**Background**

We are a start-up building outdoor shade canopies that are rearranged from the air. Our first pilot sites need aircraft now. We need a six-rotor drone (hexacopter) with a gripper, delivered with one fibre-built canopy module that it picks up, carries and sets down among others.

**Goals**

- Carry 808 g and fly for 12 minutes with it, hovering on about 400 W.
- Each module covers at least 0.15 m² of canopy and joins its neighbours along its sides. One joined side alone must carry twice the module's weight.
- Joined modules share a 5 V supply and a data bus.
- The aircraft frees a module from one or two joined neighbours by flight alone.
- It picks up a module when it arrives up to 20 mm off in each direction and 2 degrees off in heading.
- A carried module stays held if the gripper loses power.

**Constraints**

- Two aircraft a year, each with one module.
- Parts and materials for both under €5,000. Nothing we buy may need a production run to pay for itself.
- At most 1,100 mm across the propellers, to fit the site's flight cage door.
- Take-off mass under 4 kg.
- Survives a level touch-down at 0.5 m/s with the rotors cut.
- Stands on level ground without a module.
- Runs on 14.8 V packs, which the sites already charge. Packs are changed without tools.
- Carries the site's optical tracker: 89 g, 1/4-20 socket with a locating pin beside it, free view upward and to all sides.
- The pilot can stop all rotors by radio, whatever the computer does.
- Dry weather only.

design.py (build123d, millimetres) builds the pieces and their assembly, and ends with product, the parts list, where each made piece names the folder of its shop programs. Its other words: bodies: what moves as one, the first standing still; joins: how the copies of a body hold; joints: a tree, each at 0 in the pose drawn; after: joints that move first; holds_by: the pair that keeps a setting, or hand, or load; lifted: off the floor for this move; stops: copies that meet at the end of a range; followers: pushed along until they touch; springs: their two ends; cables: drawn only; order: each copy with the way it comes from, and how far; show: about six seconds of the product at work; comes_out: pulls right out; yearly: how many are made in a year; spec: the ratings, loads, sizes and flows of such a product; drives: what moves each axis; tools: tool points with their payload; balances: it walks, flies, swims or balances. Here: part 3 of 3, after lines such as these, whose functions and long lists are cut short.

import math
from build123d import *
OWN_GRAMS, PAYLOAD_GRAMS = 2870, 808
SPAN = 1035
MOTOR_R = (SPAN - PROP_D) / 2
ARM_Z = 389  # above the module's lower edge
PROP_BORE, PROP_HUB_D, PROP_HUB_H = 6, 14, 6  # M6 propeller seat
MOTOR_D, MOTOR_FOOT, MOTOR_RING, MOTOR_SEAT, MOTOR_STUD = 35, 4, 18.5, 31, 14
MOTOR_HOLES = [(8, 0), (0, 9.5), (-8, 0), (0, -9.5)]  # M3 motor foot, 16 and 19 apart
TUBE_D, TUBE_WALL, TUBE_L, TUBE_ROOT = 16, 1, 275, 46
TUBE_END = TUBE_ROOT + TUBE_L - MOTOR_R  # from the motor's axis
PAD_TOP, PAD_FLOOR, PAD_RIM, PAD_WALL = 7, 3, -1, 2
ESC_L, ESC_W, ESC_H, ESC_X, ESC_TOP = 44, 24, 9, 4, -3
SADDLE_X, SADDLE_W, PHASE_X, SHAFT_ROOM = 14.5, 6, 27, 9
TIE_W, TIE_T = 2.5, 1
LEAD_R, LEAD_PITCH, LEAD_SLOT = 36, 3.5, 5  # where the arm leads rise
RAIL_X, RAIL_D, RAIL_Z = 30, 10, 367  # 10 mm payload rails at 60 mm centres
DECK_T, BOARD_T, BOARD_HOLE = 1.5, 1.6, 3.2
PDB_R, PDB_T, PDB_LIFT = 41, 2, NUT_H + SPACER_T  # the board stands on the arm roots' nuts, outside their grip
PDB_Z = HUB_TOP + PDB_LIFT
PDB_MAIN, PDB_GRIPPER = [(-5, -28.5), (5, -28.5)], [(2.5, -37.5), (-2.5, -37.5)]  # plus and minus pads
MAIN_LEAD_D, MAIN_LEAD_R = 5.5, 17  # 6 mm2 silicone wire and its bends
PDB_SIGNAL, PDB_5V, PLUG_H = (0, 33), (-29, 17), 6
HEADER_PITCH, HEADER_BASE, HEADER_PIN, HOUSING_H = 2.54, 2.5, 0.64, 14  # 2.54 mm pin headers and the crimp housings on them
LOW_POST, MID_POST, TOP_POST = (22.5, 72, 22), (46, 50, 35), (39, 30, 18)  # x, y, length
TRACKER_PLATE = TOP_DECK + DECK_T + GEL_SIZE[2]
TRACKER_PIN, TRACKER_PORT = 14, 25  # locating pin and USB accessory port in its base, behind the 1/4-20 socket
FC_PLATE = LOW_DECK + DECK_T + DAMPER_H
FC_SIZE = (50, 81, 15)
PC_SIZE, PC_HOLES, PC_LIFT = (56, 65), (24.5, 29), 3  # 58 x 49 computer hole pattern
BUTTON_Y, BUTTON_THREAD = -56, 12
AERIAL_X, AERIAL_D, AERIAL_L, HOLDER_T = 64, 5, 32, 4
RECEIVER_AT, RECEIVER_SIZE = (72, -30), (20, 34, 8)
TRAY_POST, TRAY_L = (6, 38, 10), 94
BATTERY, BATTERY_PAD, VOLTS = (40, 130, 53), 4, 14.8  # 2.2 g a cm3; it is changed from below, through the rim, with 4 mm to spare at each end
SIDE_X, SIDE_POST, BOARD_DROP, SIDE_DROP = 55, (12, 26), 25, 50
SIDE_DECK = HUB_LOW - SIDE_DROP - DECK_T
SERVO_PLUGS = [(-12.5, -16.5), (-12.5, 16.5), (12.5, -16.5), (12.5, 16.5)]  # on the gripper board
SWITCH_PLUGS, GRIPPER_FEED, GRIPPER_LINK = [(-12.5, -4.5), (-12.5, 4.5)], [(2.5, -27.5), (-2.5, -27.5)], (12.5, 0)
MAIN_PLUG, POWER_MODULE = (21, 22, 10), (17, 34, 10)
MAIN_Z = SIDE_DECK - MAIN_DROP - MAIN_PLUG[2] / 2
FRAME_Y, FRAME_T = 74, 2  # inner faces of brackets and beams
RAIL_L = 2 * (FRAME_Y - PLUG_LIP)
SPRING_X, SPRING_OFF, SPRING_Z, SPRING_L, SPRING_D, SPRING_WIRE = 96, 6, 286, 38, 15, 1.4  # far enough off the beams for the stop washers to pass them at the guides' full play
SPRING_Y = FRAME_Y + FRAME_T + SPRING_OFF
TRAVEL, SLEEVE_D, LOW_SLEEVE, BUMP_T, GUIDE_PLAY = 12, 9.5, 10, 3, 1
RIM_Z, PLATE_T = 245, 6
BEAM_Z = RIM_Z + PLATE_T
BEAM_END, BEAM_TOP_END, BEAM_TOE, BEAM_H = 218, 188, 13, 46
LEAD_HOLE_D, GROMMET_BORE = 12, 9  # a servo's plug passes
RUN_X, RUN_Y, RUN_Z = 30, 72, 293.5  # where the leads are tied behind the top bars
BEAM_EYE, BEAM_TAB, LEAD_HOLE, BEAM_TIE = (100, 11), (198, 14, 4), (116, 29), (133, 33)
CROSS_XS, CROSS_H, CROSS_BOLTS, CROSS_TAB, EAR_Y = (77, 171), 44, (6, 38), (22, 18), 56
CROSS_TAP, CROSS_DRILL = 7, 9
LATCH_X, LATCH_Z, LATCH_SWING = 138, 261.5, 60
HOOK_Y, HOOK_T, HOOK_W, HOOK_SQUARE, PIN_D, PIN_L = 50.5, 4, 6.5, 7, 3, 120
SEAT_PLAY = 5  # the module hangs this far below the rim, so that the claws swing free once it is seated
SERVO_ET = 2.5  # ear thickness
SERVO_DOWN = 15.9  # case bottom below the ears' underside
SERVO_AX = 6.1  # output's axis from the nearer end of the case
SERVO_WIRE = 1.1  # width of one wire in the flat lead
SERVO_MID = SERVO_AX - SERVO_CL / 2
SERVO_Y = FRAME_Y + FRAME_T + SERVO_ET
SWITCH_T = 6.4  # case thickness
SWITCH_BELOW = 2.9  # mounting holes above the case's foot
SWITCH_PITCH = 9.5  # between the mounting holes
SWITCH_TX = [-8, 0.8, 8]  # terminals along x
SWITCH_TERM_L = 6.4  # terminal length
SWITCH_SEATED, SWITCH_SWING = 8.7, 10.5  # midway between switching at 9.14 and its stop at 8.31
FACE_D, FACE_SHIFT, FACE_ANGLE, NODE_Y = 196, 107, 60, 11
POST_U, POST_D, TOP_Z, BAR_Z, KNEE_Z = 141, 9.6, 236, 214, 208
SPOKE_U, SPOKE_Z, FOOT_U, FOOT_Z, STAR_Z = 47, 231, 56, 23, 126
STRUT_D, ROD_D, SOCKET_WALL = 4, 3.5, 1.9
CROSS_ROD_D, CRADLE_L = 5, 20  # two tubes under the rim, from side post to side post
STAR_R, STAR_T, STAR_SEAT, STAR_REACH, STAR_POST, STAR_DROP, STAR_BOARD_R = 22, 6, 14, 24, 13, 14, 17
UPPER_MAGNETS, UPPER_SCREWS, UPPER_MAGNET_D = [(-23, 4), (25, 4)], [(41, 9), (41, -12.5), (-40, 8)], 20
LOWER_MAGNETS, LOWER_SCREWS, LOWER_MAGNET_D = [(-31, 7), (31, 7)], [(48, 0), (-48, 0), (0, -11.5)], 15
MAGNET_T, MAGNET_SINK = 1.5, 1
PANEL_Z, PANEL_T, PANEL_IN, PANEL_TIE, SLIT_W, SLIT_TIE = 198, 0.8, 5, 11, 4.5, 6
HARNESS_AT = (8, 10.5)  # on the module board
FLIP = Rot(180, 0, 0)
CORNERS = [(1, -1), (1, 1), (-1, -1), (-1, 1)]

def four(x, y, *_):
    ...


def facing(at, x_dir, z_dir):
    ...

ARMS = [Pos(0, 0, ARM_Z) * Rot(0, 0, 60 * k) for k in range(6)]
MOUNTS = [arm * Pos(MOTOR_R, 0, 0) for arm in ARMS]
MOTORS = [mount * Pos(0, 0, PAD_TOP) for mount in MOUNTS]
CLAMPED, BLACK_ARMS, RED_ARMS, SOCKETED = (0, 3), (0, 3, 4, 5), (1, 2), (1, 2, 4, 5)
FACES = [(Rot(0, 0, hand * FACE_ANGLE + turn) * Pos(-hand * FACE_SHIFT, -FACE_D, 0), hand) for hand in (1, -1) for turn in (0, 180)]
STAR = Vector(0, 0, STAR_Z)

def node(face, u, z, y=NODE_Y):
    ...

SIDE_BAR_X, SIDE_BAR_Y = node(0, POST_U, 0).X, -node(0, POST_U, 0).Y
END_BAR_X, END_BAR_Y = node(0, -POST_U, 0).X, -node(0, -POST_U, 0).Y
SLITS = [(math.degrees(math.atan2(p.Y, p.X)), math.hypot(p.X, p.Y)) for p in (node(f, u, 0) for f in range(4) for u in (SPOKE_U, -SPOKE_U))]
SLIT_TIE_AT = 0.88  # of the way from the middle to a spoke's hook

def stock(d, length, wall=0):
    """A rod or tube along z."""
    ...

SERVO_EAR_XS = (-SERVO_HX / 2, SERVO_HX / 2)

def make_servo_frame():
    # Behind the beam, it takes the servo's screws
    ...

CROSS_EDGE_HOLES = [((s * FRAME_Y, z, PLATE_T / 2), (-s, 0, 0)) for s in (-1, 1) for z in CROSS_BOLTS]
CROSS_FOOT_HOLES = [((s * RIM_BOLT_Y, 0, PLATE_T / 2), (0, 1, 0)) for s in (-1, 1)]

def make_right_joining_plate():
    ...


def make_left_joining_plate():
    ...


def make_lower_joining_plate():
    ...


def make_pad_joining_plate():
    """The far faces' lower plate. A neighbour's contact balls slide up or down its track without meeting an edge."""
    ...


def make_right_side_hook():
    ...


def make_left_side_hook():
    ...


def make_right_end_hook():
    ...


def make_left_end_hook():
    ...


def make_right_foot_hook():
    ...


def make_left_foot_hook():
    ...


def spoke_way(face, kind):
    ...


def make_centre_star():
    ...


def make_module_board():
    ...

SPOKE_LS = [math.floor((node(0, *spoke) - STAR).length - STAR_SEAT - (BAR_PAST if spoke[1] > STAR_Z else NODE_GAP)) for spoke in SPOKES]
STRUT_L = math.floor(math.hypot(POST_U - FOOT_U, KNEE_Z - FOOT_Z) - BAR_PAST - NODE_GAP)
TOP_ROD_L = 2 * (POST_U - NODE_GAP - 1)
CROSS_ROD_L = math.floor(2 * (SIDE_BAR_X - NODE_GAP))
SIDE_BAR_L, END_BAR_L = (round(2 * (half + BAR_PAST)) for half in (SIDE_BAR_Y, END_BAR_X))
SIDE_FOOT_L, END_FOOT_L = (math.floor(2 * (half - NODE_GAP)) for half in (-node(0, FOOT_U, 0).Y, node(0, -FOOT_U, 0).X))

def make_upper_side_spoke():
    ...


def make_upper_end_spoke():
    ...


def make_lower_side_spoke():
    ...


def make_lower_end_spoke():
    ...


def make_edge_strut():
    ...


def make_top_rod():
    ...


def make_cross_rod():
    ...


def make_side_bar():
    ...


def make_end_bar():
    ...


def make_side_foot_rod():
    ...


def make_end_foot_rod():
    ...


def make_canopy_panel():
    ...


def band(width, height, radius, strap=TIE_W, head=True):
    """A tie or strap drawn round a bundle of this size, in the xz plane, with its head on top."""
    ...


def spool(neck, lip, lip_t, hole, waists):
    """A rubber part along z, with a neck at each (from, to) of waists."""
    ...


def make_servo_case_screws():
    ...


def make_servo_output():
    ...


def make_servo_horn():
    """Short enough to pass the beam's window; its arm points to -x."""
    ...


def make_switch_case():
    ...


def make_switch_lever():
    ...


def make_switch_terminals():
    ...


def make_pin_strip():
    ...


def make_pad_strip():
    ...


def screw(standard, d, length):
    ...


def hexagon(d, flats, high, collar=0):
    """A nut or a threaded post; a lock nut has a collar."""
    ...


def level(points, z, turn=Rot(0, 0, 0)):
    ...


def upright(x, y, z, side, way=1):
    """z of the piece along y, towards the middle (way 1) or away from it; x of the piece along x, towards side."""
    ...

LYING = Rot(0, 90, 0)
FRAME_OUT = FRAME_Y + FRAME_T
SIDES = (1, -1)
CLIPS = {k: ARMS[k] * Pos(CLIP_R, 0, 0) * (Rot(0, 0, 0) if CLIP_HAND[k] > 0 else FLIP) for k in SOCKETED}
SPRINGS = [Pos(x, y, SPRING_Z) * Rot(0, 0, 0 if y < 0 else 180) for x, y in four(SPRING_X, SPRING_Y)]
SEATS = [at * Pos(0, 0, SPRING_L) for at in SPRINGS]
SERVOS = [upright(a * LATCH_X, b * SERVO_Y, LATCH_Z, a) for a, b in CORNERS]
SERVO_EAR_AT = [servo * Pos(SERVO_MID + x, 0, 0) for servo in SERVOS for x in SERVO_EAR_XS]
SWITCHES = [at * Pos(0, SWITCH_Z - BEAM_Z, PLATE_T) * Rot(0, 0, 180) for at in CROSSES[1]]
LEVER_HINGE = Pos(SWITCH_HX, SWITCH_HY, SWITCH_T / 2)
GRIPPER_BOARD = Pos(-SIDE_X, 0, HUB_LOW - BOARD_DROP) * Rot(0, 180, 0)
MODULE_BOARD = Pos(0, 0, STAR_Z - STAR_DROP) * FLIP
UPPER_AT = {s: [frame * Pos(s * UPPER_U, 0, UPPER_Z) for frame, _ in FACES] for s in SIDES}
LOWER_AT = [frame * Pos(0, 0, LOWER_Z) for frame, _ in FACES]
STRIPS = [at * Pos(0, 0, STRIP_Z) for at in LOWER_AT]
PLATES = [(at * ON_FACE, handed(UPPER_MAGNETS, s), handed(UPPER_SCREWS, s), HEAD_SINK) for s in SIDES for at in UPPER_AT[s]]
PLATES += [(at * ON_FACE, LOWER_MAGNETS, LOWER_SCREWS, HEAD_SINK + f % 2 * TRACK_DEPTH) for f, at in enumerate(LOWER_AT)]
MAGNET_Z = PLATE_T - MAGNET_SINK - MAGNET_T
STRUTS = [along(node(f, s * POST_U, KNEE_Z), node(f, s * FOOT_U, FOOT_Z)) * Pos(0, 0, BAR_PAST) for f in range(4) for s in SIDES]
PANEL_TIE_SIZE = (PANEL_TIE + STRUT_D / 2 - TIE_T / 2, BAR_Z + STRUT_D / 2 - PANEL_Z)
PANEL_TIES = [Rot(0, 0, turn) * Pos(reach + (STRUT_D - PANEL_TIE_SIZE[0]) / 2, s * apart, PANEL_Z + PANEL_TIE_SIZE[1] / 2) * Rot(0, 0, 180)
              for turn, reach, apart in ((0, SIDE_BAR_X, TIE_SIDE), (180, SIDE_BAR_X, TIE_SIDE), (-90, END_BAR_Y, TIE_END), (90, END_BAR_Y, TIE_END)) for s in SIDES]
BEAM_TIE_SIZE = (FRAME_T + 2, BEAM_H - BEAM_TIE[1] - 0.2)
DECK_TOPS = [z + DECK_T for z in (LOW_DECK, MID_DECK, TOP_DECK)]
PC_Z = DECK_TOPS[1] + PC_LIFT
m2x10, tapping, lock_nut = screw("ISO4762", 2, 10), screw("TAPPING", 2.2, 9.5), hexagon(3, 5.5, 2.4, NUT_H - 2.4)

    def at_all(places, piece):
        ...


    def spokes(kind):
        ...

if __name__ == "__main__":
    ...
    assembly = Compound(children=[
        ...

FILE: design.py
        *at_all(SERVOS, make_servo_case_screws()),  # Servo case screws
        *at_all(SERVOS, make_servo_output()),  # Servo output
        *at_all(SERVOS, make_servo_horn()),  # Servo horn
        *at_all([at * Pos(SERVO_MID, 0, SERVO_ET + FRAME_T) for at in SERVOS], make_servo_frame()),  # Servo frame
        *at_all([at * FLIP for at in SERVO_EAR_AT], m2x10),  # Servo screw
        *at_all([upright(x, y, BEAM_Z + LEAD_HOLE[1], 1) for x, y in four(LEAD_HOLE[0], FRAME_OUT)], spool(LEAD_HOLE_D, LEAD_HOLE_D + 3, 1.2, GROMMET_BORE, [(0, FRAME_T)])),  # Lead grommet
        *at_all([facing((x, y, RUN_Z), (0, 0, 1), (0, -y, 0)) for x, y in four(RUN_X, FRAME_OUT - 3)], band(7, 6, 0.1)),  # Beam tie
        *at_all([Pos(x, y, BEAM_Z + BEAM_H - BEAM_TIE_SIZE[1] / 2) * Rot(0, 0, 90) for x, y in four(BEAM_TIE[0], FRAME_OUT)], band(*BEAM_TIE_SIZE, 0.1)),  # Lead tie
        *at_all(SWITCHES, make_switch_case()),  # Seat switch
        *at_all(SWITCHES, make_switch_lever()),  # Switch lever
        *at_all(SWITCHES, make_switch_terminals()),  # Switch terminals
        *at_all([at * Pos(s * SWITCH_PITCH / 2, 0, SWITCH_T) for at in SWITCHES for s in SIDES], screw("ISO4762", 2, 16)),  # Switch screw
        *at_all([at * Pos(s * SWITCH_PITCH / 2, 0, -PLATE_T) * FLIP for at in SWITCHES for s in SIDES], stock(5, 0.3, 1.4)),  # Switch washer
        *at_all([at * Pos(s * SWITCH_PITCH / 2, 0, -PLATE_T - 0.3) * FLIP for at in SWITCHES for s in SIDES], hexagon(2, 4, 1.6, 0.6)),  # Switch nut
        Pos(STAR) * make_centre_star(),  # Centre star-1
        *at_all(spokes(0), make_upper_side_spoke()),  # Upper side spoke
        *at_all(spokes(1), make_upper_end_spoke()),  # Upper end spoke
        *at_all(spokes(2), make_lower_side_spoke()),  # Lower side spoke
        *at_all(spokes(3), make_lower_end_spoke()),  # Lower end spoke
        *at_all(UPPER_AT[1][:2], make_right_side_hook()),  # Right side hook
        *at_all(UPPER_AT[-1][2:], make_left_side_hook()),  # Left side hook
        *at_all(UPPER_AT[-1][:2], make_right_end_hook()),  # Right end hook
        *at_all(UPPER_AT[1][2:], make_left_end_hook()),  # Left end hook
        *at_all(LOWER_AT[:2], make_right_foot_hook()),  # Right foot hook
        *at_all(LOWER_AT[2:], make_left_foot_hook()),  # Left foot hook
        *at_all(STRUTS, make_edge_strut()),  # Edge strut
        *at_all([frame * Pos(-TOP_ROD_L / 2, NODE_Y, TOP_Z) * LYING for frame, _ in FACES], make_top_rod()),  # Top rod
        *at_all([Pos(-CROSS_ROD_L / 2, -s * SIDE_BAR_Y, TOP_Z) * LYING for s in SIDES], make_cross_rod()),  # Cross rod
        *at_all([upright(s * SIDE_BAR_X, -SIDE_BAR_L / 2, z, 1) for z in (TOP_Z, BAR_Z) for s in SIDES], make_side_bar()),  # Side bar
        *at_all([Pos(-END_BAR_L / 2, -s * END_BAR_Y, z) * LYING for z in (TOP_Z, BAR_Z) for s in SIDES], make_end_bar()),  # End bar
        *at_all([upright(s * node(0, FOOT_U, 0).X, -SIDE_FOOT_L / 2, FOOT_Z, 1) for s in SIDES], make_side_foot_rod()),  # Side foot rod
        *at_all([Pos(-END_FOOT_L / 2, s * node(0, -FOOT_U, 0).Y, FOOT_Z) * LYING for s in SIDES], make_end_foot_rod()),  # End foot rod
        *at_all([plate[0] for plate in PLATES[:4]], make_right_joining_plate()),  # Right joining plate
        *at_all([plate[0] for plate in PLATES[4:8]], make_left_joining_plate()),  # Left joining plate
        *at_all([plate[0] for plate in PLATES[8::2]], make_lower_joining_plate()),  # Lower joining plate
        *at_all([plate[0] for plate in PLATES[9::2]], make_pad_joining_plate()),  # Pad joining plate
        *at_all([at * place for at, spots, *_ in PLATES[:8] for place in level(spots, MAGNET_Z)], stock(UPPER_MAGNET_D, MAGNET_T)),  # Upper magnet
        *at_all([at * place for at, spots, *_ in PLATES[8:] for place in level(spots, MAGNET_Z)], stock(LOWER_MAGNET_D, MAGNET_T)),  # Lower magnet
        *at_all([at * place for at, _, spots, sink in PLATES for place in level(spots, PLATE_T - sink)], tapping),  # Plate screw
        *at_all(STRIPS[::2], make_pin_strip()),  # Pin strip
        *at_all(STRIPS[1::2], make_pad_strip()),  # Pad strip
        MODULE_BOARD * make_module_board(),  # Module board-1
        *at_all([MODULE_BOARD * Pos(s * STAR_POST, 0, BOARD_T) for s in SIDES], tapping),  # Star screw
        Pos(0, 0, PANEL_Z) * make_canopy_panel(),  # Canopy panel-1
        *at_all(PANEL_TIES, band(*PANEL_TIE_SIZE, STRUT_D / 2)),  # Panel tie
        *at_all([Rot(0, 0, angle) * Pos(SLIT_TIE_AT * reach, 0, PANEL_Z + 1.5) * Rot(0, 0, 90) for angle, reach in SLITS], band(2 * SLIT_TIE - TIE_T, 3, 0.5)),  # Slit tie
    ])

# ---------------------------------------------------------------- the product


def copies(name, *numbers):
    return [f"{name}-{n}" for n in numbers]


def every(name, last, first=1):
    return copies(name, *range(first, last + 1))


def made(folder, material, finish, **more):
    return {"folder": folder, "material": material, "finish": finish, **more}


def bought(name, material, finish, grams, **more):
    return {"bought": name, "material": material, "finish": finish, "grams": grams, **more}


def thread(male, d, pitch, start, end):
    return {"male": male, "d": d, "pitch": pitch, "from": list(start), "to": list(end)}


def post(length, finish, material="nylon"):
    return bought(f"{material} hexagon standoff M3 x {length}, female-female", material, finish, round(length * (0.022 if material == "nylon" else 0.052), 2), threads=[thread(False, 3, 0.5, (0, 0, 0), (0, 0, length))])


def carbon(d, length, wall=0):
    """Cured carbon stock, bought cut to length; 1.55 g a cm3."""
    inside = d - 2 * wall if wall else 0
    name = f"carbon fibre tube {d:g} x {inside:g}" if wall else f"pultruded carbon fibre rod {d:g}"
    return bought(f"{name}, {length:g} long", "carbon fibre", CARBON, round(math.pi / 4 * (d**2 - inside**2) * length * 0.00155, 1))


def put(names, way, travel=60, **more):
    return {"put": names if isinstance(names, list) else [names], "from": [round(v, 5) + 0 for v in way], "travel": travel, **more}


def tied(names):
    return {"put": names, "in_place": "tied"}


def turned(at, way):
    return (at * Pos(*way)).position - at.position


def lead(d, finish, *stops, at=Location(), body="airframe"):
    """A stop is a point and a direction, with its body in front where that changes."""
    through = []
    for stop in stops:
        body = stop[0] if len(stop) == 3 else body
        through.append([body, [round(v, 2) for v in (at * Pos(*stop[-2])).position], [round(v, 3) for v in turned(at, stop[-1]).normalized()]])
    return {"d": d, "finish": finish, "through": through}


def bent(d, finish, radius, *corners):
    """A lead in straight runs from corner to corner, with true bends."""
    points = [Vector(corner) for corner in corners]
    ways = [(b - a).normalized() for a, b in zip(points, points[1:])]
    stops = [(points[0], ways[0])]
    for corner, a, b in zip(points[1:], ways, ways[1:]):
        half = math.radians(a.get_angle(b)) / 2
        stops += [(corner - a * radius * math.tan(half), a), (corner + (b - a).normalized() * radius * (1 / math.cos(half) - 1), a + b), (corner + b * radius * math.tan(half), b)]
    stops.append((points[-1], ways[-1]))
    return lead(d, finish, *(stop for stop, after in zip(stops, stops[1:]) if (after[0] - stop[0]).length > 1 or stop is stops[0]), stops[-1])


def ribbon(d, finishes, across, *stops, body="airframe"):
    """Cores side by side; across, their direction at the first stop, is carried along without a twist."""
    ways, sides = [Vector(stop[-1]).normalized() for stop in stops], [Vector(across)]
    for a, b in zip(ways, ways[1:]):
        sides.append(sides[-1] - (a + b) * sides[-1].dot(b) / (1 + a.dot(b)))
    return [lead(d, finish, *((*stop[:-2], Vector(stop[-2]) + side * (k - (len(finishes) - 1) / 2) * d, stop[-1]) for stop, side in zip(stops, sides)), body=body) for k, finish in enumerate(finishes)]


X, Y, Z = Vector(1, 0, 0), Vector(0, 1, 0), Vector(0, 0, 1)
LAMINATE = "phenolic laminate"
CARBON, BLACK, RED, WHITE, SILVER = "#1f2224 plastic", "#25272b plastic", "#d8403a plastic", "white plastic", "aluminium"
MOTOR = "brushless outrunner motor 2810, 680 KV, 14.8 V 22 A, M6 propeller stud, right- or left-hand"
STUD = thread(True, PROP_BORE, 1, (0, 0, MOTOR_SEAT + 4), (0, 0, MOTOR_SEAT + MOTOR_STUD))
SERVO = "hobby servo micro 13 g, metal gears, 0.18 N m, 400 mm lead with 2.54 mm plug"
SWITCH = "subminiature microswitch with lever, 20 x 10, 5 A, solder"
BUTTON = "arming push button with lamp, M12, 5 V"
CROSS_THREADS, FOOT_THREADS = ([thread(False, 3, 0.5, at, Vector(at) + Vector(way) * CROSS_TAP) for at, way in spots] for spots in (CROSS_EDGE_HOLES, CROSS_FOOT_HOLES))
SCREWS = {  # those that end in a metal thread without a nylon insert go in with thread locker
    "ISO7380 M3x6": ["Tray screw", "Stop screw"], "ISO7380 M3x8": ["Motor screw", "Post screw", "Deck screw", "Hanging screw", "Beam screw"],
    "ISO7380 M3x12": ["Holder screw", "Socket holder screw", "Hanger screw", "Seat screw", "Rim screw"], "ISO7380 M3x30": ["Hub screw"], "ISO7380 M3x35": ["Long hub screw"],
    "ISO7380 M4x10": ["Rail screw"], "ISO7380 M2.5x10": ["Computer screw"], "ISO4762 M3x10": ["Guide screw"], "ISO4762 M2x10": ["Servo screw"], "ISO4762 M2x16": ["Switch screw"],
    "ISO7089 M2": ["Switch washer"], "ISO10511 M2": ["Switch nut"], "TAPPING 2.9x13": ["Guide foot screw"],
    "TAPPING 2.2x9.5": ["Cap screw", "Foot screw", "Plate screw", "Star screw", "Socket screw"], "ISO10511 M3": ["Hub nut", "Board nut", "Hanger nut", "Seat nut"], "ISO10511 M2.5": ["Computer nut"],
}
ROUTED = ["Lower hub plate", "Upper hub plate", "Lower deck", "Controller plate", "Top deck", "Tracker plate", "Battery tray", "Side deck", "Arch bracket", "Gripper beam", "Pivot plate", "Docking fin"]
SPOKE_NAMES = ["Upper side spoke", "Upper end spoke", "Lower side spoke", "Lower end spoke"]
STOCK = {
    "Arm tube": (TUBE_D, TUBE_L, TUBE_WALL), "Payload rail": (RAIL_D, RAIL_L, TUBE_WALL), "Cross rod": (CROSS_ROD_D, CROSS_ROD_L, TUBE_WALL),
    **{name: (ROD_D, length) for name, length in zip(SPOKE_NAMES, SPOKE_LS)}, "Top rod": (ROD_D, TOP_ROD_L), "Side foot rod": (ROD_D, SIDE_FOOT_L), "End foot rod": (ROD_D, END_FOOT_L),
    "Edge strut": (STRUT_D, STRUT_L), "Side bar": (STRUT_D, SIDE_BAR_L), "End bar": (STRUT_D, END_BAR_L),
}
HOOKS = [f"{hand} {kind} hook" for hand in ("Right", "Left") for kind in ("side", "end", "foot")]
PRINTED = ["Root socket", "Arm clip", "Motor mount", "Mount cap", "Rail hanger", "Upper spring seat", "Lower spring seat", "Latch coupler", "Guide foot", "Window liner", "Lead bush", "Socket holder", "Centre star", *HOOKS]
MILLED = ["Gripper rim", "Right joining plate", "Left joining plate", "Lower joining plate", "Pad joining plate"]


def folder(name):
    return name.lower().replace(" ", "_")


PIECES = {
    **{name: made(folder(name), LAMINATE, CARBON) for name in ROUTED},
    **{name: carbon(*size) for name, size in STOCK.items()},
    **{name: made(folder(name), "PA12", BLACK) for name in PRINTED},

    **{f"Red {name.lower()}": made(folder(name), "PA12", RED) for name in PRINTED[:4]},
    **{name: made(folder(name), "PA12", RED) for name in ("Leg seat", "Aerial holder")},
    **{name: made(folder(name), "ABS", BLACK) for name in MILLED},
    **{name: made(folder(name), "FR4", "green") for name in ("Distribution board", "Gripper board")},
    "Module board": made("module_board", "FR4", "black"),
    "Servo frame": made("servo_frame", "ABS", BLACK, threads=[thread(False, 2, 0.4, (x, 0, 0), (x, 0, PLATE_T)) for x in SERVO_EAR_XS]),
    "Computer deck": made("computer_deck", LAMINATE, "#7d9468 plastic"),
    "Inner cross plate": made("inner_cross_plate", "ABS", BLACK, threads=CROSS_THREADS + FOOT_THREADS),
    "Outer cross plate": made("outer_cross_plate", "ABS", BLACK, threads=CROSS_THREADS),
    "Canopy panel": made("canopy_panel", "PC", WHITE, flexible=True),
    "Clamp half": made("clamp_half", "aluminium 6061-T6", SILVER),
    **{name: made(folder(name), "aluminium 6061-T6", SILVER) for name in ("CCW spinner nut", "CW spinner nut")},
    "Motor plate": made("motor_plate", "aluminium 6061-T6", SILVER),
    "Rail plug": made("rail_plug", "aluminium 6061-T6", SILVER),
    "Latch hook": made("latch_hook", "aluminium 6061-T6", "black anodised"),
    "Guide pin": made("guide_pin", "aluminium 7075-T6", SILVER),
    "Latch pin": made("latch_pin", "stainless steel 303", "stainless steel"),
    "Suspension spring": made("suspension_spring", "spring steel", "blackened steel"),
    **{name: {"bought": size, "finish": "stainless steel"} for size, names in SCREWS.items() for name in names},
    **{name: {"bought": f"MAGNET {d}x{MAGNET_T}", "finish": "stainless steel"} for name, d in (("Upper magnet", UPPER_MAGNET_D), ("Lower magnet", LOWER_MAGNET_D))},
    "Motor base": bought(MOTOR, "aluminium 7075", SILVER, 9, threads=[thread(False, 3, 0.5, (x, y, 0), (x, y, MOTOR_FOOT)) for x, y in MOTOR_HOLES]),
    "Motor stator": bought(MOTOR, "copper on silicon steel", "copper", 31),
    "Motor bearing": bought(MOTOR, "steel", "steel", 1),
    "Motor magnet ring": bought(MOTOR, "steel and neodymium", "blackened steel", 20),
    "CCW motor bell": bought(MOTOR, "aluminium and steel", SILVER, 13, threads=[STUD]),
    "CW motor bell": bought(MOTOR, "aluminium and steel", SILVER, 13, threads=[{**STUD, "left": True}]),
    "CCW propeller": bought("carbon propeller 13 x 4.5, anticlockwise, bore 6", "carbon fibre", "#4a505c plastic", 15),
    "CW propeller": bought("carbon propeller 13 x 4.5, clockwise, bore 6", "carbon fibre", "#4a505c plastic", 15),
    "Speed controller": bought("brushless speed controller 30 A, 14.8 V, sleeved", "FR4 in PVC sleeve", "black plastic", 15),
    "Controller tie": bought("cable tie 2.5 x 100, nylon, 80 N", "PA66", WHITE, 0.3, flexible=True),
    **{name: bought("cable tie 2.5 x 100, nylon, 80 N", "PA66", "black plastic", 0.2, flexible=True) for name in ("Lead tie", "Beam tie")},
    "Panel tie": bought("cable tie 2.5 x 100, nylon, 80 N", "PA66", WHITE, 0.25, flexible=True),
    "Slit tie": bought("cable tie 2.5 x 100, nylon, 80 N", "PA66", WHITE, 0.15, flexible=True),
    "Board spacer": {"bought": "NYLON M3", "finish": WHITE},
    "Computer spacer": bought("nylon round spacer M2.5 x 3, plain, outside 5", "PA6", WHITE, 0.05),
    "Low post": post(LOW_POST[2], "#c9c9a0 plastic"), "Middle post": post(MID_POST[2], WHITE), "Top post": post(TOP_POST[2], WHITE),
    "Tray post": post(TRAY_POST[2], "black anodised", "aluminium"), "Board post": post(BOARD_DROP, "black plastic"), "Side post": post(SIDE_DROP, "black anodised", "aluminium"),
    "Rubber damper": bought("anti-vibration damper for 6 mm holes, 8 high", "silicone", "black rubber", 0.7),
    "Gel pad": bought("self-adhesive silicone gel pad 22 x 16 x 9", "silicone", WHITE, 3),
    "Hanger liner": bought("rubber grommet for a 13 mm hole, 13 x 10, 6 mm panel", "rubber", "black rubber", 0.8),
    "Flight controller": bought("flight controller with inertial sensors, 5 V 1.5 W, 8 outputs", "ABS and FR4", "black plastic", 38),
    "Radio receiver": bought("radio receiver 2.4 GHz, 5 V 0.3 W, with kill channel", "ABS and FR4", "black plastic", 7),
    "Aerial": bought("sleeve aerial 2.4 GHz with coaxial lead", "ABS", "black plastic", 2),
    "Computer": bought("single-board computer 65 x 56 with wireless, 5 V 3 W", "FR4", "#2f5a34 plastic", 24),
    "Link plug": bought("crimp housing 2x4 with contacts, 2.54 mm pitch", "PA66", "black plastic", 0.6),
    "Arming button": bought(BUTTON, "PC", "#c8cce8 plastic", 4, threads=[thread(True, BUTTON_THREAD, 0.75, (0, 0, 0), (0, 0, -8))]),
    "Button nut": bought(f"panel nut M{BUTTON_THREAD}x0.75", "PA6", "black plastic", 0.3, threads=[thread(False, BUTTON_THREAD, 0.75, (0, 0, 0), (0, 0, 2.5))]),
    "Tracker": bought("optical pose tracker with 1/4-20 socket, USB 5 V 1 W", "ABS", "black plastic", 89, threads=[thread(False, 6.35, 1.27, (0, 0, 0), (0, 0, 8))]),
    "Tracker screw": bought("camera screw 1/4-20 x 8, hexagon socket", "steel", "steel", 3.5, threads=[thread(True, 6.35, 1.27, (0, 0, 0), (0, 0, -8))]),
    "Battery": bought("lithium polymer battery pack 4S 14.8 V 5800 mAh 30C, with protection board and thermistor", "lithium polymer", "#7c2440 plastic", 610),
    "Battery pad": bought("self-adhesive anti-slip foam pad 90 x 30 x 4", "foam", "black rubber", 1.5),
    "Battery strap": bought("hook-and-loop battery strap 20 x 250", "fabric", "black fabric", 3, flexible=True),
    "Battery socket": bought("panel socket XT90E-M, 90 A, 180 A peak", "PA6 and brass", "#d5d8e0 plastic", 8),
    "Battery plug": bought("battery plug XT90, 90 A, 180 A peak", "PA6 and brass", "#d5d8e0 plastic", 7),
    "Power module": bought("power module with current sensor 180 A and 5 V 3 A regulator", "FR4 in PVC sleeve", "#b9bcb4 plastic", 12),
    "Stop washer": bought("large or penny washer ISO7093 M3, 9 x 0.8, zinc steel", "steel", "zinc steel", 0.35),
    "Bump ring": bought("rubber buffer washer M6, 10 x 6.4 x 3", "rubber", "black rubber", 0.2),
    "Servo case": bought(SERVO, "PA6, glass-filled", "#3b3e48 plastic", 12.3),
    "Servo case screws": bought(SERVO, "steel", "stainless steel", 0.15),
    "Servo output": bought(SERVO, "brass", "brass", 0.69),
    "Servo horn": bought("horn for a 21-tooth spline, one arm of 15 mm, with its M2 screw", "POM", WHITE, 0.4),
    "Lead grommet": bought(f"rubber grommet for a {LEAD_HOLE_D} mm hole, {LEAD_HOLE_D} x {GROMMET_BORE}, 2 mm panel", "rubber", "black rubber", 0.4),
    "Seat switch": bought(SWITCH, "PBT", "black plastic", 1.3),
    "Switch lever": bought(SWITCH, "stainless steel 301", "stainless steel", 0.15),
    "Switch terminals": bought(SWITCH, "brass", "silver-plated", 0.28),
    # A near face meets only a neighbour's far face: pins and north poles on the near ones, pads wired in mirror order and south poles on the far ones.
    "Pin strip": bought("spring-loaded rolling-ball contact strip 1x6 for sliding joints, 4 mm pitch, 0.75 mm stroke, 3 A", "PBT and brass", "black plastic", 1.5),
    "Pad strip": bought("flush contact pad strip 1x6, 4 mm pitch, 3 A", "PBT and brass", "black plastic", 1.5),
}


def arm_copy(name, k):
    """The two rear arms have red fittings."""
    kin = BLACK_ARMS if name in PRINTED[2:4] else SOCKETED[2:]
    return f"Red {name.lower()}-{k}" if k in RED_ARMS else f"{name}-{kin.index(k) + 1}"


def rotor_copy(name, k):
    return f"{'CW' if k % 2 else 'CCW'} {name}-{k // 2 + 1}"


def hook_copy(face, kind):
    return f"{'Right' if face < 2 else 'Left'} {kind} hook-{face % 2 + 1}"


def plate_copies(face):
    return [f"{hand} joining plate-{face + 1}" for hand in ("Right", "Left")] + [f"{'Pad' if face % 2 else 'Lower'} joining plate-{face // 2 + 1}"]


def strip_copy(face):
    return f"{'Pad' if face % 2 else 'Pin'} strip-{face // 2 + 1}"


def magnet_pairs(face):
    plates = plate_copies(face)
    return [(magnet, plates[j]) for j, (name, first) in enumerate((("Upper magnet", 0), ("Upper magnet", 8), ("Lower magnet", 0))) for magnet in every(name, first + 2 * face + 2, first + 2 * face + 1)]


FACE_SIDE, FACE_END = (1, 2, 2, 1), (1, 2, 1, 2)  # which side bar and which end bar each face meets


def face_joins(f):
    side, end, foot = (hook_copy(f, kind) for kind in ("side", "end", "foot"))
    held = {
        side: [f"Upper side spoke-{f + 1}", f"Edge strut-{2 * f + 1}", f"Top rod-{f + 1}", f"Cross rod-{FACE_END[f]}", *copies("Side bar", FACE_SIDE[f], FACE_SIDE[f] + 2)],
        end: [f"Upper end spoke-{f + 1}", f"Edge strut-{2 * f + 2}", f"Top rod-{f + 1}", *copies("End bar", FACE_END[f], FACE_END[f] + 2)],
        foot: [f"Lower side spoke-{f + 1}", f"Lower end spoke-{f + 1}", *every("Edge strut", 2 * f + 2, 2 * f + 1), f"Side foot rod-{FACE_SIDE[f]}", f"End foot rod-{FACE_END[f]}"],
        "Centre star-1": [f"{name}-{f + 1}" for name in SPOKE_NAMES],
        plate_copies(f)[2]: [strip_copy(f)],
    }
    return [[rod, hook, "glue"] for hook, rods in held.items() for rod in rods] + [[*pair, "glue"] for pair in magnet_pairs(f)]


JOINS = [
    *[[arm_copy(name, k), f"Arm tube-{k + 1}", "clamp"] for k in range(6) for name in ("Motor mount", "Mount cap")],
    *[[f"Clamp half-{n + 1}", f"Arm tube-{CLAMPED[n % 4 // 2] + 1}", "clamp"] for n in range(8)],
    *[[arm_copy("Root socket", k), f"Arm tube-{k + 1}", "glue"] for k in SOCKETED],
    *[[arm_copy("Arm clip", k), f"Arm tube-{k + 1}", "snap"] for k in SOCKETED],
    *[[f"Controller tie-{n + 1}", other, "tie"] for n in range(12) for other in (f"Speed controller-{n // 2 + 1}", arm_copy("Motor mount", n // 2))],
    *[[f"Rail plug-{n + 1}", f"Payload rail-{n // 2 + 1}", "glue"] for n in range(4)],
    *[[pad, plate, "glue"] for pad in every("Gel pad", 4) for plate in ("Top deck-1", "Tracker plate-1")],
    *[[a + "-1", b + "-1", "glue"] for a, b in (("Flight controller", "Controller plate"), ("Radio receiver", "Lower deck"), ("Aerial", "Aerial holder"), ("Battery pad", "Battery tray"),
                                                 ("Power module", "Side deck"))],  # double-sided tape, but for the aerial
    ["Battery plug-1", "Battery socket-1", "press"], ["Link plug-1", "Computer-1", "press"],  # by their contacts' grip
    *[[f"Bump ring-{n}", f"Lower spring seat-{n}", "glue"] for n in range(1, 5)],
    *[[strap, other, "tie"] for strap in every("Battery strap", 2) for other in ("Battery-1", "Battery tray-1")],
    *[[f"{name}-{n + 1}", f"Gripper beam-{n % 2 + 1}", "tie"] for name in ("Lead tie", "Beam tie") for n in range(4)],
    *[[f"Servo horn-{n}", f"Servo output-{n}", "press"] for n in range(1, 5)],  # splined, and kept on by its screw
    *[join for f in range(4) for join in face_joins(f)],
    *[[f"Panel tie-{n + 1}", other, "tie"] for n in range(8) for other in ("Canopy panel-1", ("Side bar-3", "Side bar-4", "End bar-3", "End bar-4")[n // 2])],
    *[[tie, "Canopy panel-1", "tie"] for tie in every("Slit tie", 8)],
]

BODIES = {
    "airframe": ["Lower hub plate-1"],
    **{f"rotor {k + 1}": [f"Motor magnet ring-{k + 1}", *(rotor_copy(name, k) for name in ("motor bell", "propeller", "spinner nut"))] for k in range(6)},
    "gripper": [name for kind, count in (
        ("Gripper beam", 2), ("Lower spring seat", 4), ("Foot screw", 8), ("Inner cross plate", 2), ("Outer cross plate", 2), ("Beam screw", 16), ("Gripper rim", 1), ("Rim screw", 4), ("Pivot plate", 4),
        ("Docking fin", 2), ("Guide foot", 4), ("Guide foot screw", 8), ("Bump ring", 4), ("Latch pin", 2), ("Servo case", 4), ("Servo case screws", 4), ("Servo frame", 4), ("Servo screw", 8), ("Lead grommet", 4), ("Lead tie", 4), ("Beam tie", 4),
        ("Seat switch", 2), ("Switch terminals", 2), ("Switch screw", 4), ("Switch washer", 4), ("Switch nut", 4)) for name in every(kind, count)],
    **{f"latch {n}": [f"Latch hook-{n}", f"Latch coupler-{n}", f"Servo output-{n}", f"Servo horn-{n}"] for n in range(1, 5)},
    **{f"lever {n}": [f"Switch lever-{n}"] for n in (1, 2)},
    "module": [name for kind, count in (
        ("Centre star", 1), *((spoke, 4) for spoke in SPOKE_NAMES), *((hook, 2) for hook in HOOKS), ("Edge strut", 8), ("Top rod", 4), ("Cross rod", 2), ("Side bar", 4), ("End bar", 4), ("Side foot rod", 2), ("End foot rod", 2),
        *zip(MILLED[1:], (4, 4, 2, 2)), ("Upper magnet", 16), ("Lower magnet", 8), ("Plate screw", 36), ("Pin strip", 2), ("Pad strip", 2), ("Module board", 1), ("Star screw", 2), ("Canopy panel", 1),
        ("Panel tie", 8), ("Slit tie", 8)) for name in every(kind, count)],
}


def arm_steps(k):
    """Once the hub is shut, each motor is levelled to it with an inclinometer on the propeller seat, and only then are its cap screws tightened."""
    out, n = turned(ARMS[k], X), k + 1
    steps = [
        put(arm_copy("Motor mount", k), Z),
        put([f"Motor {part}-{n}" for part in ("base", "stator", "magnet ring")] + [rotor_copy("motor bell", k)] + copies("Motor bearing", 2 * n - 1, 2 * n), Z),
        put(f"Motor plate-{n}", -Z), put(every("Motor screw", 4 * n, 4 * k + 1), -Z),
        put(f"Speed controller-{n}", -Z),
        tied(copies("Controller tie", 2 * n - 1, 2 * n)),
        put(f"Arm tube-{n}", -out),
        put(arm_copy("Mount cap", k), -Z),
        put(every("Cap screw", 4 * n, 4 * k + 1), -Z),
    ]
    if k in SOCKETED:
        steps += [put(arm_copy("Arm clip", k), turned(CLIPS[k], Y)), put(arm_copy("Root socket", k), -out)]
    return {"group": f"arm {n}", "steps": steps}


def hanger_steps(n):
    return {"group": f"hanger {n}", "steps": [put(f"Rail hanger-{n}", Z), put(f"Hanger liner-{n}", Y, 20)]}


def rail_steps(n):
    return {"group": f"rail {n}", "steps": [put(f"Payload rail-{n}", Z), put(f"Rail plug-{2 * n - 1}", -Y, 20), put(f"Rail plug-{2 * n}", Y, 20)]}


def bracket_steps(n):
    inward, seats = Y * (3 - 2 * n), (n, n + 2)
    fixings = [2 * s - j for s in seats for j in (1, 0)]
    return {"group": f"bracket {n}", "steps": [
        put(f"Arch bracket-{n}", Z), put(copies("Upper spring seat", *seats), -Z, 30), put(copies("Seat screw", *fixings), -inward, 20), put(copies("Seat nut", *fixings), inward, 15)]}


def beam_steps(n):
    inward, seats = Y * (3 - 2 * n), (n, n + 2)
    return {"group": f"beam {n}", "steps": [
        put(f"Gripper beam-{n}", Z), put(copies("Lead grommet", *seats), -inward, 10), put(copies("Lower spring seat", *seats), Z, 30), put(copies("Foot screw", *(2 * s - j for s in seats for j in (1, 0))), inward, 20),
        put(copies("Bump ring", *seats), Z, 10)]}


def jaw_steps(n):
    out, pair = X * (3 - 2 * n), (2 * n - 1, 2 * n)
    switch = {"group": f"switch {n}", "steps": [
        put(f"Outer cross plate-{n}", Z), put([f"Seat switch-{n}", f"Switch lever-{n}", f"Switch terminals-{n}"], out, 20), put(copies("Switch screw", *pair), out, 20),
        put(copies("Switch washer", *pair), -out, 10), put(copies("Switch nut", *pair), -out, 10)]}
    return {"group": f"jaw {n}", "steps": [put(f"Inner cross plate-{n}", Z), put([*copies("Pivot plate", *pair), f"Docking fin-{n}"], out, 20), switch, put(f"@switch {n}", out, 20)]}


def latch_pivot(n):
    a, b = CORNERS[n - 1]
    return {"at": [a * LATCH_X, b * HOOK_Y, LATCH_Z], "axis": [0, -a, 0]}


def servo_steps(n):
    out, pair = Y * CORNERS[n - 1][1], (2 * n - 1, 2 * n)
    servo = {"group": f"servo {n}", "steps": [put([f"Servo case-{n}", f"Servo case screws-{n}", f"Servo output-{n}"], Z), put(f"Servo horn-{n}", -out, 10)]}
    return [put(f"Latch coupler-{n}", out, 35), put(f"Servo frame-{n}", Z, path=[[0, 0, 50], [120 * CORNERS[n - 1][0], 0, 0]]), servo, put(f"@servo {n}", out, 30), put(copies("Servo screw", *pair), out, 25)]


def face_steps(f):
    side, end, foot = (hook_copy(f, kind) for kind in ("side", "end", "foot"))
    return [
        put(f"Lower end spoke-{f + 1}", spoke_way(f, 3), 30), put(foot, spoke_way(f, 3), 40), put(f"Lower side spoke-{f + 1}", spoke_way(f, 2), 230),
        put(side, spoke_way(f, 0), 30), put(end, spoke_way(f, 1), 30),
        *[put(f"Edge strut-{2 * f + j + 1}", turned(STRUTS[2 * f + j], Z), 220) for j in (0, 1)],
        put(f"Top rod-{f + 1}", turned(FACES[f][0], X * FACES[f][1]), 300)]


def plate_steps(f):
    out = turned(FACES[f][0], -Y)
    return [put(plate_copies(f), out, 20), put([f"Plate screw-{12 * j + 3 * f + i}" for j in range(3) for i in (1, 2, 3)], out, 20),
            put([magnet for magnet, _ in magnet_pairs(f)] + [strip_copy(f)], out, 20)]


MODULE_STEPS = {"group": "module", "steps": [
    put("Centre star-1", Z), put("Module board-1", -Z, 20), put(every("Star screw", 2), -Z, 20),
    *[put(f"{SPOKE_NAMES[kind]}-{f + 1}", spoke_way(f, kind), 30) for f in range(4) for kind in (0, 1)], put("Canopy panel-1", Z),
    *[step for f in range(4) for step in face_steps(f)],
    put(every("Side bar", 4), -Y, 160), put(every("End bar", 4), X, 110), put(every("Side foot rod", 2), -Y, 290), put(every("End foot rod", 2), X, 180), put(every("Cross rod", 2), Z, 20),
    *[step for f in range(4) for step in plate_steps(f)], tied(every("Panel tie", 8) + every("Slit tie", 8))]}

ORDER = [
    put("Lower hub plate-1", Z),
    *[step for n in range(1, 5) for step in (hanger_steps(n), put(f"@hanger {n}", -Z))],
    put(every("Hanger screw", 8), Z), put(every("Hanger nut", 8), -Z, 20),
    put(every("Tray post", 4) + every("Board post", 4) + every("Side post", 4), -Z), put(every("Hanging screw", 8) + every("Tray screw", 4), Z),
    *[step for n in (1, 2) for step in (rail_steps(n), put(f"@rail {n}", -Y, 200))],
    put(every("Clamp half", 4), Z),
    *[step for k in range(6) for step in (arm_steps(k), put(f"@arm {k + 1}", Z))],
    put(every("Clamp half", 8, 5), Z), put(every("Window liner", 3), Z),
    {"group": "hub lid", "steps": [put("Upper hub plate-1", Z), put(every("Low post", 4), Z), put(every("Post screw", 4), -Z, 20)]}, put("@hub lid", Z),
    put(every("Leg seat", 2), -Z), put(every("Hub screw", 12) + every("Long hub screw", 8), -Z, 90),
    put(every("Hub nut", 20), Z), put(every("Lead bush", 6) + every("Board spacer", 4), Z), put("Distribution board-1", Z), put(every("Board nut", 4), Z),
    put("Battery tray-1", -Z), put("Gripper board-1", -Z), put("Side deck-1", -Z), put(every("Hanging screw", 14, 9) + every("Tray screw", 8, 5), -Z),
    put("Battery pad-1", -Z), put("Power module-1", -Y, 100),
    {"group": "socket", "steps": [put("Socket holder-1", Z), put("Battery socket-1", -Y, 30), put(every("Socket screw", 2), -Y, 20)]}, put("@socket", -Z), put(every("Socket holder screw", 2), -Z),
    {"group": "flight deck", "steps": [
        put("Lower deck-1", Z), put(every("Middle post", 4), Z), put(every("Post screw", 8, 5), -Z, 20), put("Radio receiver-1", -Z), put(every("Rubber damper", 4), Z),
        put("Controller plate-1", Z), put("Flight controller-1", Z)]},
    put("@flight deck", Z), put(every("Deck screw", 4), Z),
    {"group": "computer deck", "steps": [
        put("Computer deck-1", Z), put(every("Top post", 4), Z), put(every("Post screw", 12, 9), -Z, 20), put(every("Computer spacer", 4), Z), put("Computer-1", Z),
        put(every("Computer screw", 4), Z), put(every("Computer nut", 4), -Z, 20), put("Arming button-1", Z), put("Button nut-1", -Z, 20)]},
    put("@computer deck", Z), put(every("Deck screw", 11, 9), Z),
    {"group": "aerial", "steps": [put("Aerial holder-1", Z), put("Aerial-1", -Z, 20)]}, put("@aerial", Z), put("Holder screw-1", Z),
    put("Link plug-1", Z, 20), put("Top deck-1", Z), put(every("Deck screw", 8, 5), Z), put(every("Gel pad", 4), Z),
    {"group": "tracker", "steps": [put("Tracker plate-1", Z), put("Tracker-1", Z), put("Tracker screw-1", -Z, 20)]}, put("@tracker", Z),
    *[step for n in (1, 2) for step in (bracket_steps(n), put(f"@bracket {n}", Y * (2 * n - 3), 80), put(copies("Rail screw", n, n + 2), Y * (2 * n - 3)))],
    {"group": "gripper", "steps": [
        beam_steps(1), put("@beam 1", Z), *[step for n in (1, 2) for step in (jaw_steps(n), put(f"@jaw {n}", Y, 30))], beam_steps(2), put("@beam 2", Y, 30),
        put(every("Beam screw", 8), -Y, 25), put(every("Beam screw", 16, 9), Y, 25),
        put(every("Guide pin", 4), Z, 40), put(every("Stop washer", 4), -Z, 30), put(every("Stop screw", 4), -Z, 35), put(every("Suspension spring", 4), Z),
        {"group": "rim", "steps": [put("Gripper rim-1", Z), put(every("Guide foot", 4), -Z, 20), put(every("Guide foot screw", 8), Z, 20)]}, put("@rim", -Z, 70), put(every("Rim screw", 4), -Z, 60)]},
    put("@gripper", -Z, 80), put(every("Guide screw", 4), Z, 30),
    put("Battery-1", -Z, 160), tied(every("Battery strap", 2)), put("Battery plug-1", -Y, path=[[0, -15, 0], [0, 0, -120]]),  # as at every change of battery
    MODULE_STEPS, put("@module", -Z, 80),  # the latches are set on a module as a gauge
    *[put(f"Latch hook-{n + 1}", Z, path=[[16 * a, 0, 5], [0, 0, 60], [120 * a, 0, 0]]) for n, (a, _) in enumerate(CORNERS)], put(every("Latch pin", 2), Y, 150),
    *[step for n in range(1, 5) for step in servo_steps(n)], tied(every("Lead tie", 4) + every("Beam tie", 4)),
    *[put([rotor_copy(name, k) for k in range(6)], Z, 30) for name in ("propeller", "spinner nut")],
]

RED_LEAD, BLACK_LEAD, ORANGE_LEAD, WHITE_LEAD = "#e2473f plastic", "black rubber", "#ee9552 plastic", WHITE
PDB_TOP, FC_SOCKET = PDB_Z + PDB_T, FC_PLATE + DECK_T + FC_SIZE[2] - 3
SENSOR_Z, LOOP_Z, LINK_TOP = SIDE_DECK + DECK_T + POWER_MODULE[2] / 2, PDB_TOP + 9.5, PC_Z + BOARD_T + HEADER_BASE + HOUSING_H


def arm_leads(k):
    """Supply and signal inside the tube, and three phases looped from the controller to the motor."""
    inlet, outlet = MOTOR_R + ESC_X - ESC_L / 2, ESC_X + ESC_L / 2
    feeds = [lead(d, finish, ((LEAD_R, y, PDB_Z - ARM_Z), -Z), ((LEAD_R, y, 8), -Z), ((TUBE_ROOT, y, -2), X), ((MOTOR_R + TUBE_END, y, -2), X), ((inlet, y, -6.5), X), at=ARMS[k])
             for d, finish, y in ((2.6, RED_LEAD, -LEAD_PITCH), (1.6, WHITE_LEAD, 0), (2.6, BLACK_LEAD, LEAD_PITCH))]
    return feeds + [lead(2, finish, ((outlet, y, -9.5), X), ((43, y, -15.5), X), ((49.5, y, -9), Z), ((43, y, -2.5), -X), ((38, y, -2.5), -X), ((PHASE_X, y, 5), (-1, 0, 1)), ((16, y, PAD_TOP + 2.2), -X), at=MOUNTS[k])
                    for finish, y in ((RED_LEAD, -LEAD_PITCH), (ORANGE_LEAD, 0), (RED_LEAD, LEAD_PITCH))]


def main_leads(finish, s, pad, rise, loop):
    """One pole, from the battery through its plug and the power module, up through a lined window and round the loop to the distribution board."""
    x, pin, y, top = SIDE_X + 4 * s, SIDE_X + 5.5 * s, -56 - 3.5 * s, MAIN_Z + 2 * MAIN_LEAD_R
    return [bent(MAIN_LEAD_D, finish, MAIN_LEAD_R, *corners) for corners in (
        [(BATTERY[0] / 2, y, MAIN_Z), (pin, y, MAIN_Z), (pin, -MAIN_PLUG[1], MAIN_Z)],
        [(pin, MAIN_PLUG[1], MAIN_Z), (pin, 67, MAIN_Z), (pin, 67, top), (pin, 42, top), (x, 26, SENSOR_Z), (x, POWER_MODULE[1] / 2, SENSOR_Z)],
        [(x, -POWER_MODULE[1] / 2, SENSOR_Z), (*rise, SENSOR_Z), (*rise, LOOP_Z), *((*corner, LOOP_Z) for corner in loop), (*pad, PDB_TOP)])]


def gripper_feed(finish, s, pad, feed):
    """With a service loop in front of the hub."""
    x, end = pad[0], (GRIPPER_BOARD * Pos(*feed)).position
    return lead(2.6, finish, ((*pad, PDB_TOP), Z), ((x, -46, 416), -Y), ((x, -56.5, 407), (0, -0.3, -1)), ((x + 3, -72, 391), -Y), ((x + 6, -99, 391), -Y), ((-10, -115 - 2 * s, 388 - 2 * s), -X),
                ((-35 - 2 * s, -111 - 2 * s, 400), (-0.7, 0.3, 0.7)), ((-51 - 2 * s, -86, 411), (-0.2, 1, 0)), ((end.X, -60, 411), Y), ((end.X, -48, 399), -Z), ((end.X, -48, 379), -Z), (end, -Z))


def to_plug(spot, high=PLUG_H):
    return "airframe", (GRIPPER_BOARD * Pos(*spot, BOARD_T + high)).position, Z


def servo_lead(n):
    """The right-hand leads cross along the beams' top bars, which leaves the battery a clear way down."""
    (a, b), plug, hole = CORNERS[n], to_plug(SERVO_PLUGS[n], HEADER_BASE + HOUSING_H), BEAM_Z + LEAD_HOLE[1]
    stops = [((LATCH_X + SERVO_AX - 1.4, SERVO_Y + SERVO_DOWN - 4, LATCH_Z), X), ((160, 86, 273), Z), ((144, FRAME_OUT + 1.05, 287), -X), ((BEAM_TIE[0], FRAME_OUT + 1.05, 287), -X),
             ((122, 84, 282.5), (-1, 0, -0.5)), ((LEAD_HOLE[0], FRAME_OUT + 1, hole), -Y), ((LEAD_HOLE[0], FRAME_Y - 2, hole), -Y), ((CROSS_XS[0], 48, 287), -X)]
    stops += [((RUN_X + 8, RUN_Y, RUN_Z + 1.5), -X), ((-RUN_X - 2, RUN_Y, RUN_Z + 1.5), -X), ((-48, 52, 304), (0, -1, 0.8))] * (a > 0)
    mirrored = [[(a * p[0], b * p[1], p[2]) for p in map(tuple, stop)] for stop in stops]
    return ribbon(SERVO_WIRE, (ORANGE_LEAD, RED_LEAD, "#6b4630 plastic"), Z, *mirrored, ("airframe", plug[1] - 8 * Z, Z), plug, body="gripper")


def switch_lead(n):
    a, plug = SIDES[n], to_plug(SWITCH_PLUGS[n])
    x, y = CROSS_XS[1] + (PLATE_T + SWITCH_T) / 2, plug[1].Y
    across = [((CROSS_XS[0], 38, 280), (-1, 0.5, 0)), ((RUN_X + 4, RUN_Y, RUN_Z - 2.5), -X), ((-RUN_X - 2, RUN_Y, RUN_Z - 2.5), -X), ((-39, 60, 292), (0, -1, 0.1)), ((-37, 8, 302), (0, -1, 0.5))] if a > 0 else [((-CROSS_XS[0], y, 279), X)]
    cores = ribbon(1.1, (BLACK_LEAD, WHITE_LEAD), -a * Y, ((a * (x - 14), 0, 274), -a * X), *across, ("airframe", plug[1] - 22 * Z, Z), plug, body="gripper")
    for core, pin in zip(cores, SWITCH_TX):
        core["through"][:0] = lead(1.1, "", ((pin, -SWITCH_BELOW - SWITCH_TERM_L, SWITCH_T / 2), -Y), at=SWITCHES[n], body="gripper")["through"]
    return cores


def harness(face):
    """From a face's strip, once round a lower spoke, to the module board."""
    way = spoke_way(face, 2)
    below = (way * way.Z - Z).normalized() * (ROD_D / 2 + 1.3)
    plug = Vector(*four(*HARNESS_AT)[(0, 3, 2, 1)[face]], STAR_Z - STAR_DROP - BOARD_T - 4)
    out, turns = Vector(way.X, way.Y).normalized(), [below.rotate(Axis((0, 0, 0), way), 90 * k) for k in range(5)]
    return lead(2.4, BLACK_LEAD, ((STRIPS[face] * Pos(0, PLATE_T, 0)).position, turned(STRIPS[face], Y)),
                *[(STAR + way * (150 - 20 * k) + side, way.cross(side) * math.pi / 2 - way * 20) for k, side in enumerate(turns)], (plug + 12 * out - 12 * Z, -out), (plug, Z), body="module")


# Rails
#   14.8 V, 28 A in hover, 84 A with all motors at their rating, 129 A for seconds: battery with its protection, plug (the isolator), power module, distribution board.
#     The main leads are 6 mm2 silicone wire (20 W a metre at 84 A, 2 K a second at 129 A), the arms' 1.3 mm2; nylon liners and bushes keep both off the hub plates' edges.
#   5 V 3 A from the power module: flight controller, radio receiver, arming button.
#   5 V 4 A from the distribution board, behind a 2 A fuse: computer and tracker.
#   5 V 4 A from the gripper board, fed with 14.8 V through a 3 A fuse on the distribution board: four servos, 0.8 A each when stalled.
#   5 V 0.1 A from the canopy, through the contact strips: module board, which is dead while it is carried.
# Drivers and inputs
#   Motors 1 to 6: a 30 A speed controller under each, on three 2 mm phase leads; its supply and pulse lead run in the arm tube to the distribution board, and the pulses come from the flight controller.
#   Servos 1 to 4: the gripper board's pulse outputs, on 2.54 mm headers and orange three-core leads. Seat switches: its inputs, on twin leads.
#   The board reads the servos' current: a claw that stops short keeps its servo stalled, and the aircraft doesn't lift.
#   Gripper board: the computer's serial port. Tracker: the computer's USB, to the port in its base. Flight controller: the link plug on the computer's header. Current sensor: the flight controller's power port.
#   Arming button and the receiver's kill channel: inputs of the flight controller, which cut the pulses to all six speed controllers.
CABLES = [
    *[cable for k in range(6) for cable in arm_leads(k)],
    *main_leads(RED_LEAD, 1, PDB_MAIN[0], (59, -47), [(10, -71), (-14, -69), (-20, -48), (-9, -35.5)]),
    *main_leads(BLACK_LEAD, -1, PDB_MAIN[1], (53, -40), [(25, -45), (11.5, -35)]),
    *[gripper_feed(*pole) for pole in zip((RED_LEAD, "#7d8290 plastic"), SIDES, PDB_GRIPPER, GRIPPER_FEED)],
    lead(2, BLACK_LEAD, ((*PDB_SIGNAL, PDB_TOP + 4), Z), ((0, 41, 419), Y), ((2, 55, 432), Z), ((8, 42, 455), -Y), ((11, 31, 455), -Y), ((11, 22.5, FC_SOCKET), -Z)),
    lead(2, RED_LEAD, ((SIDE_X, 5, SENSOR_Z + POWER_MODULE[2] / 2), Z), ((SIDE_X, 25, 360), (0, 1, 0.3)), ((SIDE_X, 42, 375), Z), ((SIDE_X, 42, 402), (0, -0.2, 1)), ((48, 24, 424), (-0.2, -0.5, 1)), ((20, 13.5, 455), -X), ((11, 13.5, FC_SOCKET), -Z)),
    *ribbon(1.1, (WHITE_LEAD, RED_LEAD, BLACK_LEAD), X, ((RECEIVER_AT[0], RECEIVER_AT[1] + RECEIVER_SIZE[1] / 2, 419), Y), ((61, 0, 417), -X), ((47, -2, 428), (-0.2, 0, 1)), ((20, -4.5, 455), -X), ((11, -4.5, FC_SOCKET), -Z)),
    lead(1.1, BLACK_LEAD, ((RECEIVER_AT[0], RECEIVER_AT[1] - RECEIVER_SIZE[1] / 2, 419), -Y), ((69, -54, 425), (-0.4, 0, 1)), ((AERIAL_X, -MID_POST[1], DECK_TOPS[1] + 8 - AERIAL_L), Z)),
    *ribbon(1.1, (WHITE_LEAD, BLACK_LEAD), Y, ((0, BUTTON_Y, DECK_TOPS[1] - 8), -Z), ((10, -58, 438), X), ((23, -52, 447), (0, 0.4, 1)), ((14, -33, 455), (-0.4, 1, 0)), ((11, -22.5, FC_SOCKET), -Z)),
    bent(1.6, BLACK_LEAD, 5, (11, 4.5, FC_SOCKET), (11, 4.5, 454), (52, 4.5, 454), (52, 0, LINK_TOP + 5.5), (PC_HOLES[0], 0, LINK_TOP + 5.5), (PC_HOLES[0], 0, LINK_TOP)),
    lead(2.6, WHITE_LEAD, ((*PDB_5V, PDB_TOP + PLUG_H), Z), ((-37, 14.5, 421.5), (-1, -0.3, 0.05)), ((-49, 7, 424), (-0.6, -0.8, 0.4)), ((-66, -34, 429), (-0.7, -0.7, 0)), ((-81, -42, 441), Z),
         ((-66, -30, 455), (1, 0.8, 0.4)), ((-42, -19, 467), X), ((-28, -19, 467), X)),
    bent(2, BLACK_LEAD, 7, (0, TRACKER_PORT, TRACKER_PLATE + DECK_T + 4), (0, TRACKER_PORT, 484), (0, 55, 484), (0, 55, 469), (0, 33, 469)),
    lead(1.6, ORANGE_LEAD, ((-28.5, 2, 468), -X), ((-56, -2, 460), (-1, -0.3, -0.8)), ((-89, -34, 430), (0, -0.4, -1)), ((-72, -42, 409), (1, 0, -0.6)), ((-65, -40, 398), -Z), ((-65, -40, 376), -Z),
         ((-81, -8, 344), (0, 0.4, -1)), ((-74, -1, 337), (1, 0.3, 0)), to_plug(GRIPPER_LINK)),
    *[core for n in range(4) for core in servo_lead(n)],
    *[core for n in range(2) for core in switch_lead(n)],
    *[harness(face) for face in range(4)],
]

LATCHES = [f"latch {n}" for n in range(1, 5)]


def spin(turns):
    return {f"rotor {k + 1}": 360 * turns * (-1) ** k for k in range(6)}


product = {
    "name": "Builder hexacopter with module gripper",
    "yearly": 2,
    "pieces": PIECES,
    "bodies": BODIES,
    "joins": JOINS,
    "joints": [
        *[{"name": f"rotor {k + 1}", "type": "hinge", "on": "airframe", "moves": f"rotor {k + 1}", "at": list(at.position), "axis": [0, 0, 1]} for k, at in enumerate(MOTORS)],
        {"name": "suspension", "type": "slide", "on": "airframe", "moves": "gripper", "at": [SPRING_X, -SPRING_Y, SPRING_Z], "axis": [0, 0, 1], "range": [0, TRAVEL]},
        *[{"name": name, "type": "hinge", "on": "gripper", "moves": name, **latch_pivot(n + 1), "range": [0, LATCH_SWING], "after": {"release": -SEAT_PLAY}} for n, name in enumerate(LATCHES)],
        {"name": "release", "type": "slide", "on": "gripper", "moves": "module", "at": [SIDE_BAR_X, 0, TOP_Z], "axis": [0, 0, -1], "range": [-SEAT_PLAY, 80], "after": dict.fromkeys(LATCHES, LATCH_SWING),
         "comes_out": True, "lifted": True, "holds_by": "load"},
        *[{"name": f"lever {n + 1}", "type": "hinge", "on": "gripper", "moves": f"lever {n + 1}", "at": list((at * LEVER_HINGE).position), "axis": list(turned(at, -Z)),
           "range": [0, SWITCH_SWING]} for n, at in enumerate(SWITCHES)],
    ],
    "stops": [
        {"joint": "suspension", "at": 0, "between": ["Lower spring seat-1", "Stop washer-1"]},
        {"joint": "suspension", "at": TRAVEL, "between": ["Bump ring-1", "Upper spring seat-1"]},
        *[{"joint": name, "at": 0, "between": [f"Latch hook-{n + 1}", f"Outer cross plate-{n // 2 + 1}"]} for n, name in enumerate(LATCHES)],
        {"joint": "release", "at": -SEAT_PLAY, "between": ["Right side hook-1", "Gripper rim-1"]},
    ],
    "followers": [{"joint": f"lever {n}", "between": [f"Switch lever-{n}", f"Side bar-{n}"], "toward": -1} for n in (1, 2)],
    "springs": [{"copy": f"Suspension spring-{n + 1}", "from": ["gripper", list(low.position)], "to": ["airframe", list(high.position)]} for n, (low, high) in enumerate(zip(SPRINGS, SEATS))],
    "drives": [
        *[{"joint": f"rotor {n}", "by": [f"Motor stator-{n}", f"Motor magnet ring-{n}"], "rated": 0.2, "peak": 0.3, "speed": 46500} for n in range(1, 7)],  # 0.014 N m an ampere; hover takes 0.12 N m at 4000 rpm
        *[{"joint": name, "by": [f"Servo case-{n + 1}", f"Servo output-{n + 1}"], "rated": 0.06, "peak": 0.18, "speed": 600} for n, name in enumerate(LATCHES)],
    ],
    "tools": [{"on": "Gripper rim-1", "at": [0, 0, TOP_Z], "payload_kg": PAYLOAD_GRAMS / 1000}],
    "balances": True,
    "cables": CABLES,
    "order": ORDER,
    "show": [
        {"move": {**spin(2), "suspension": TRAVEL / 2, "release": -SEAT_PLAY}, "seconds": 1, "steady": True},
        {"move": {**spin(4), **dict.fromkeys(LATCHES, LATCH_SWING)}, "seconds": 1, "steady": True},
        {"move": {**spin(7), "suspension": 0, "release": 80}, "seconds": 1.5, "steady": True},
        {"move": {**spin(10), "release": -SEAT_PLAY}, "seconds": 1.5, "steady": True},
        {"move": {**spin(12), **dict.fromkeys(LATCHES, 0)}, "seconds": 1, "steady": True},
        {"move": {**spin(13), "release": 0}, "seconds": 0.5, "steady": True},
    ],
    "spec": {
        "grams": OWN_GRAMS + PAYLOAD_GRAMS, "size": [SPAN, None, None], "volts": VOLTS, "watts": 410, "run_hours": 0.2,
        "loads": [
            {"on": "Motor base-1", "newtons": 15.7, "way": [0, 0, 1]},  # peak thrust, 2.6 times the hovering share
            {"on": "Latch hook-1", "newtons": 50, "way": [0, 0, -1], "at": [SIDE_BAR_X, -HOOK_Y - HOOK_T / 2, TOP_Z - STRUT_D / 2]},  # a near claw, as the module's weight and the 40 N that shear two faces lever it about its far posts
        ],
    },
}
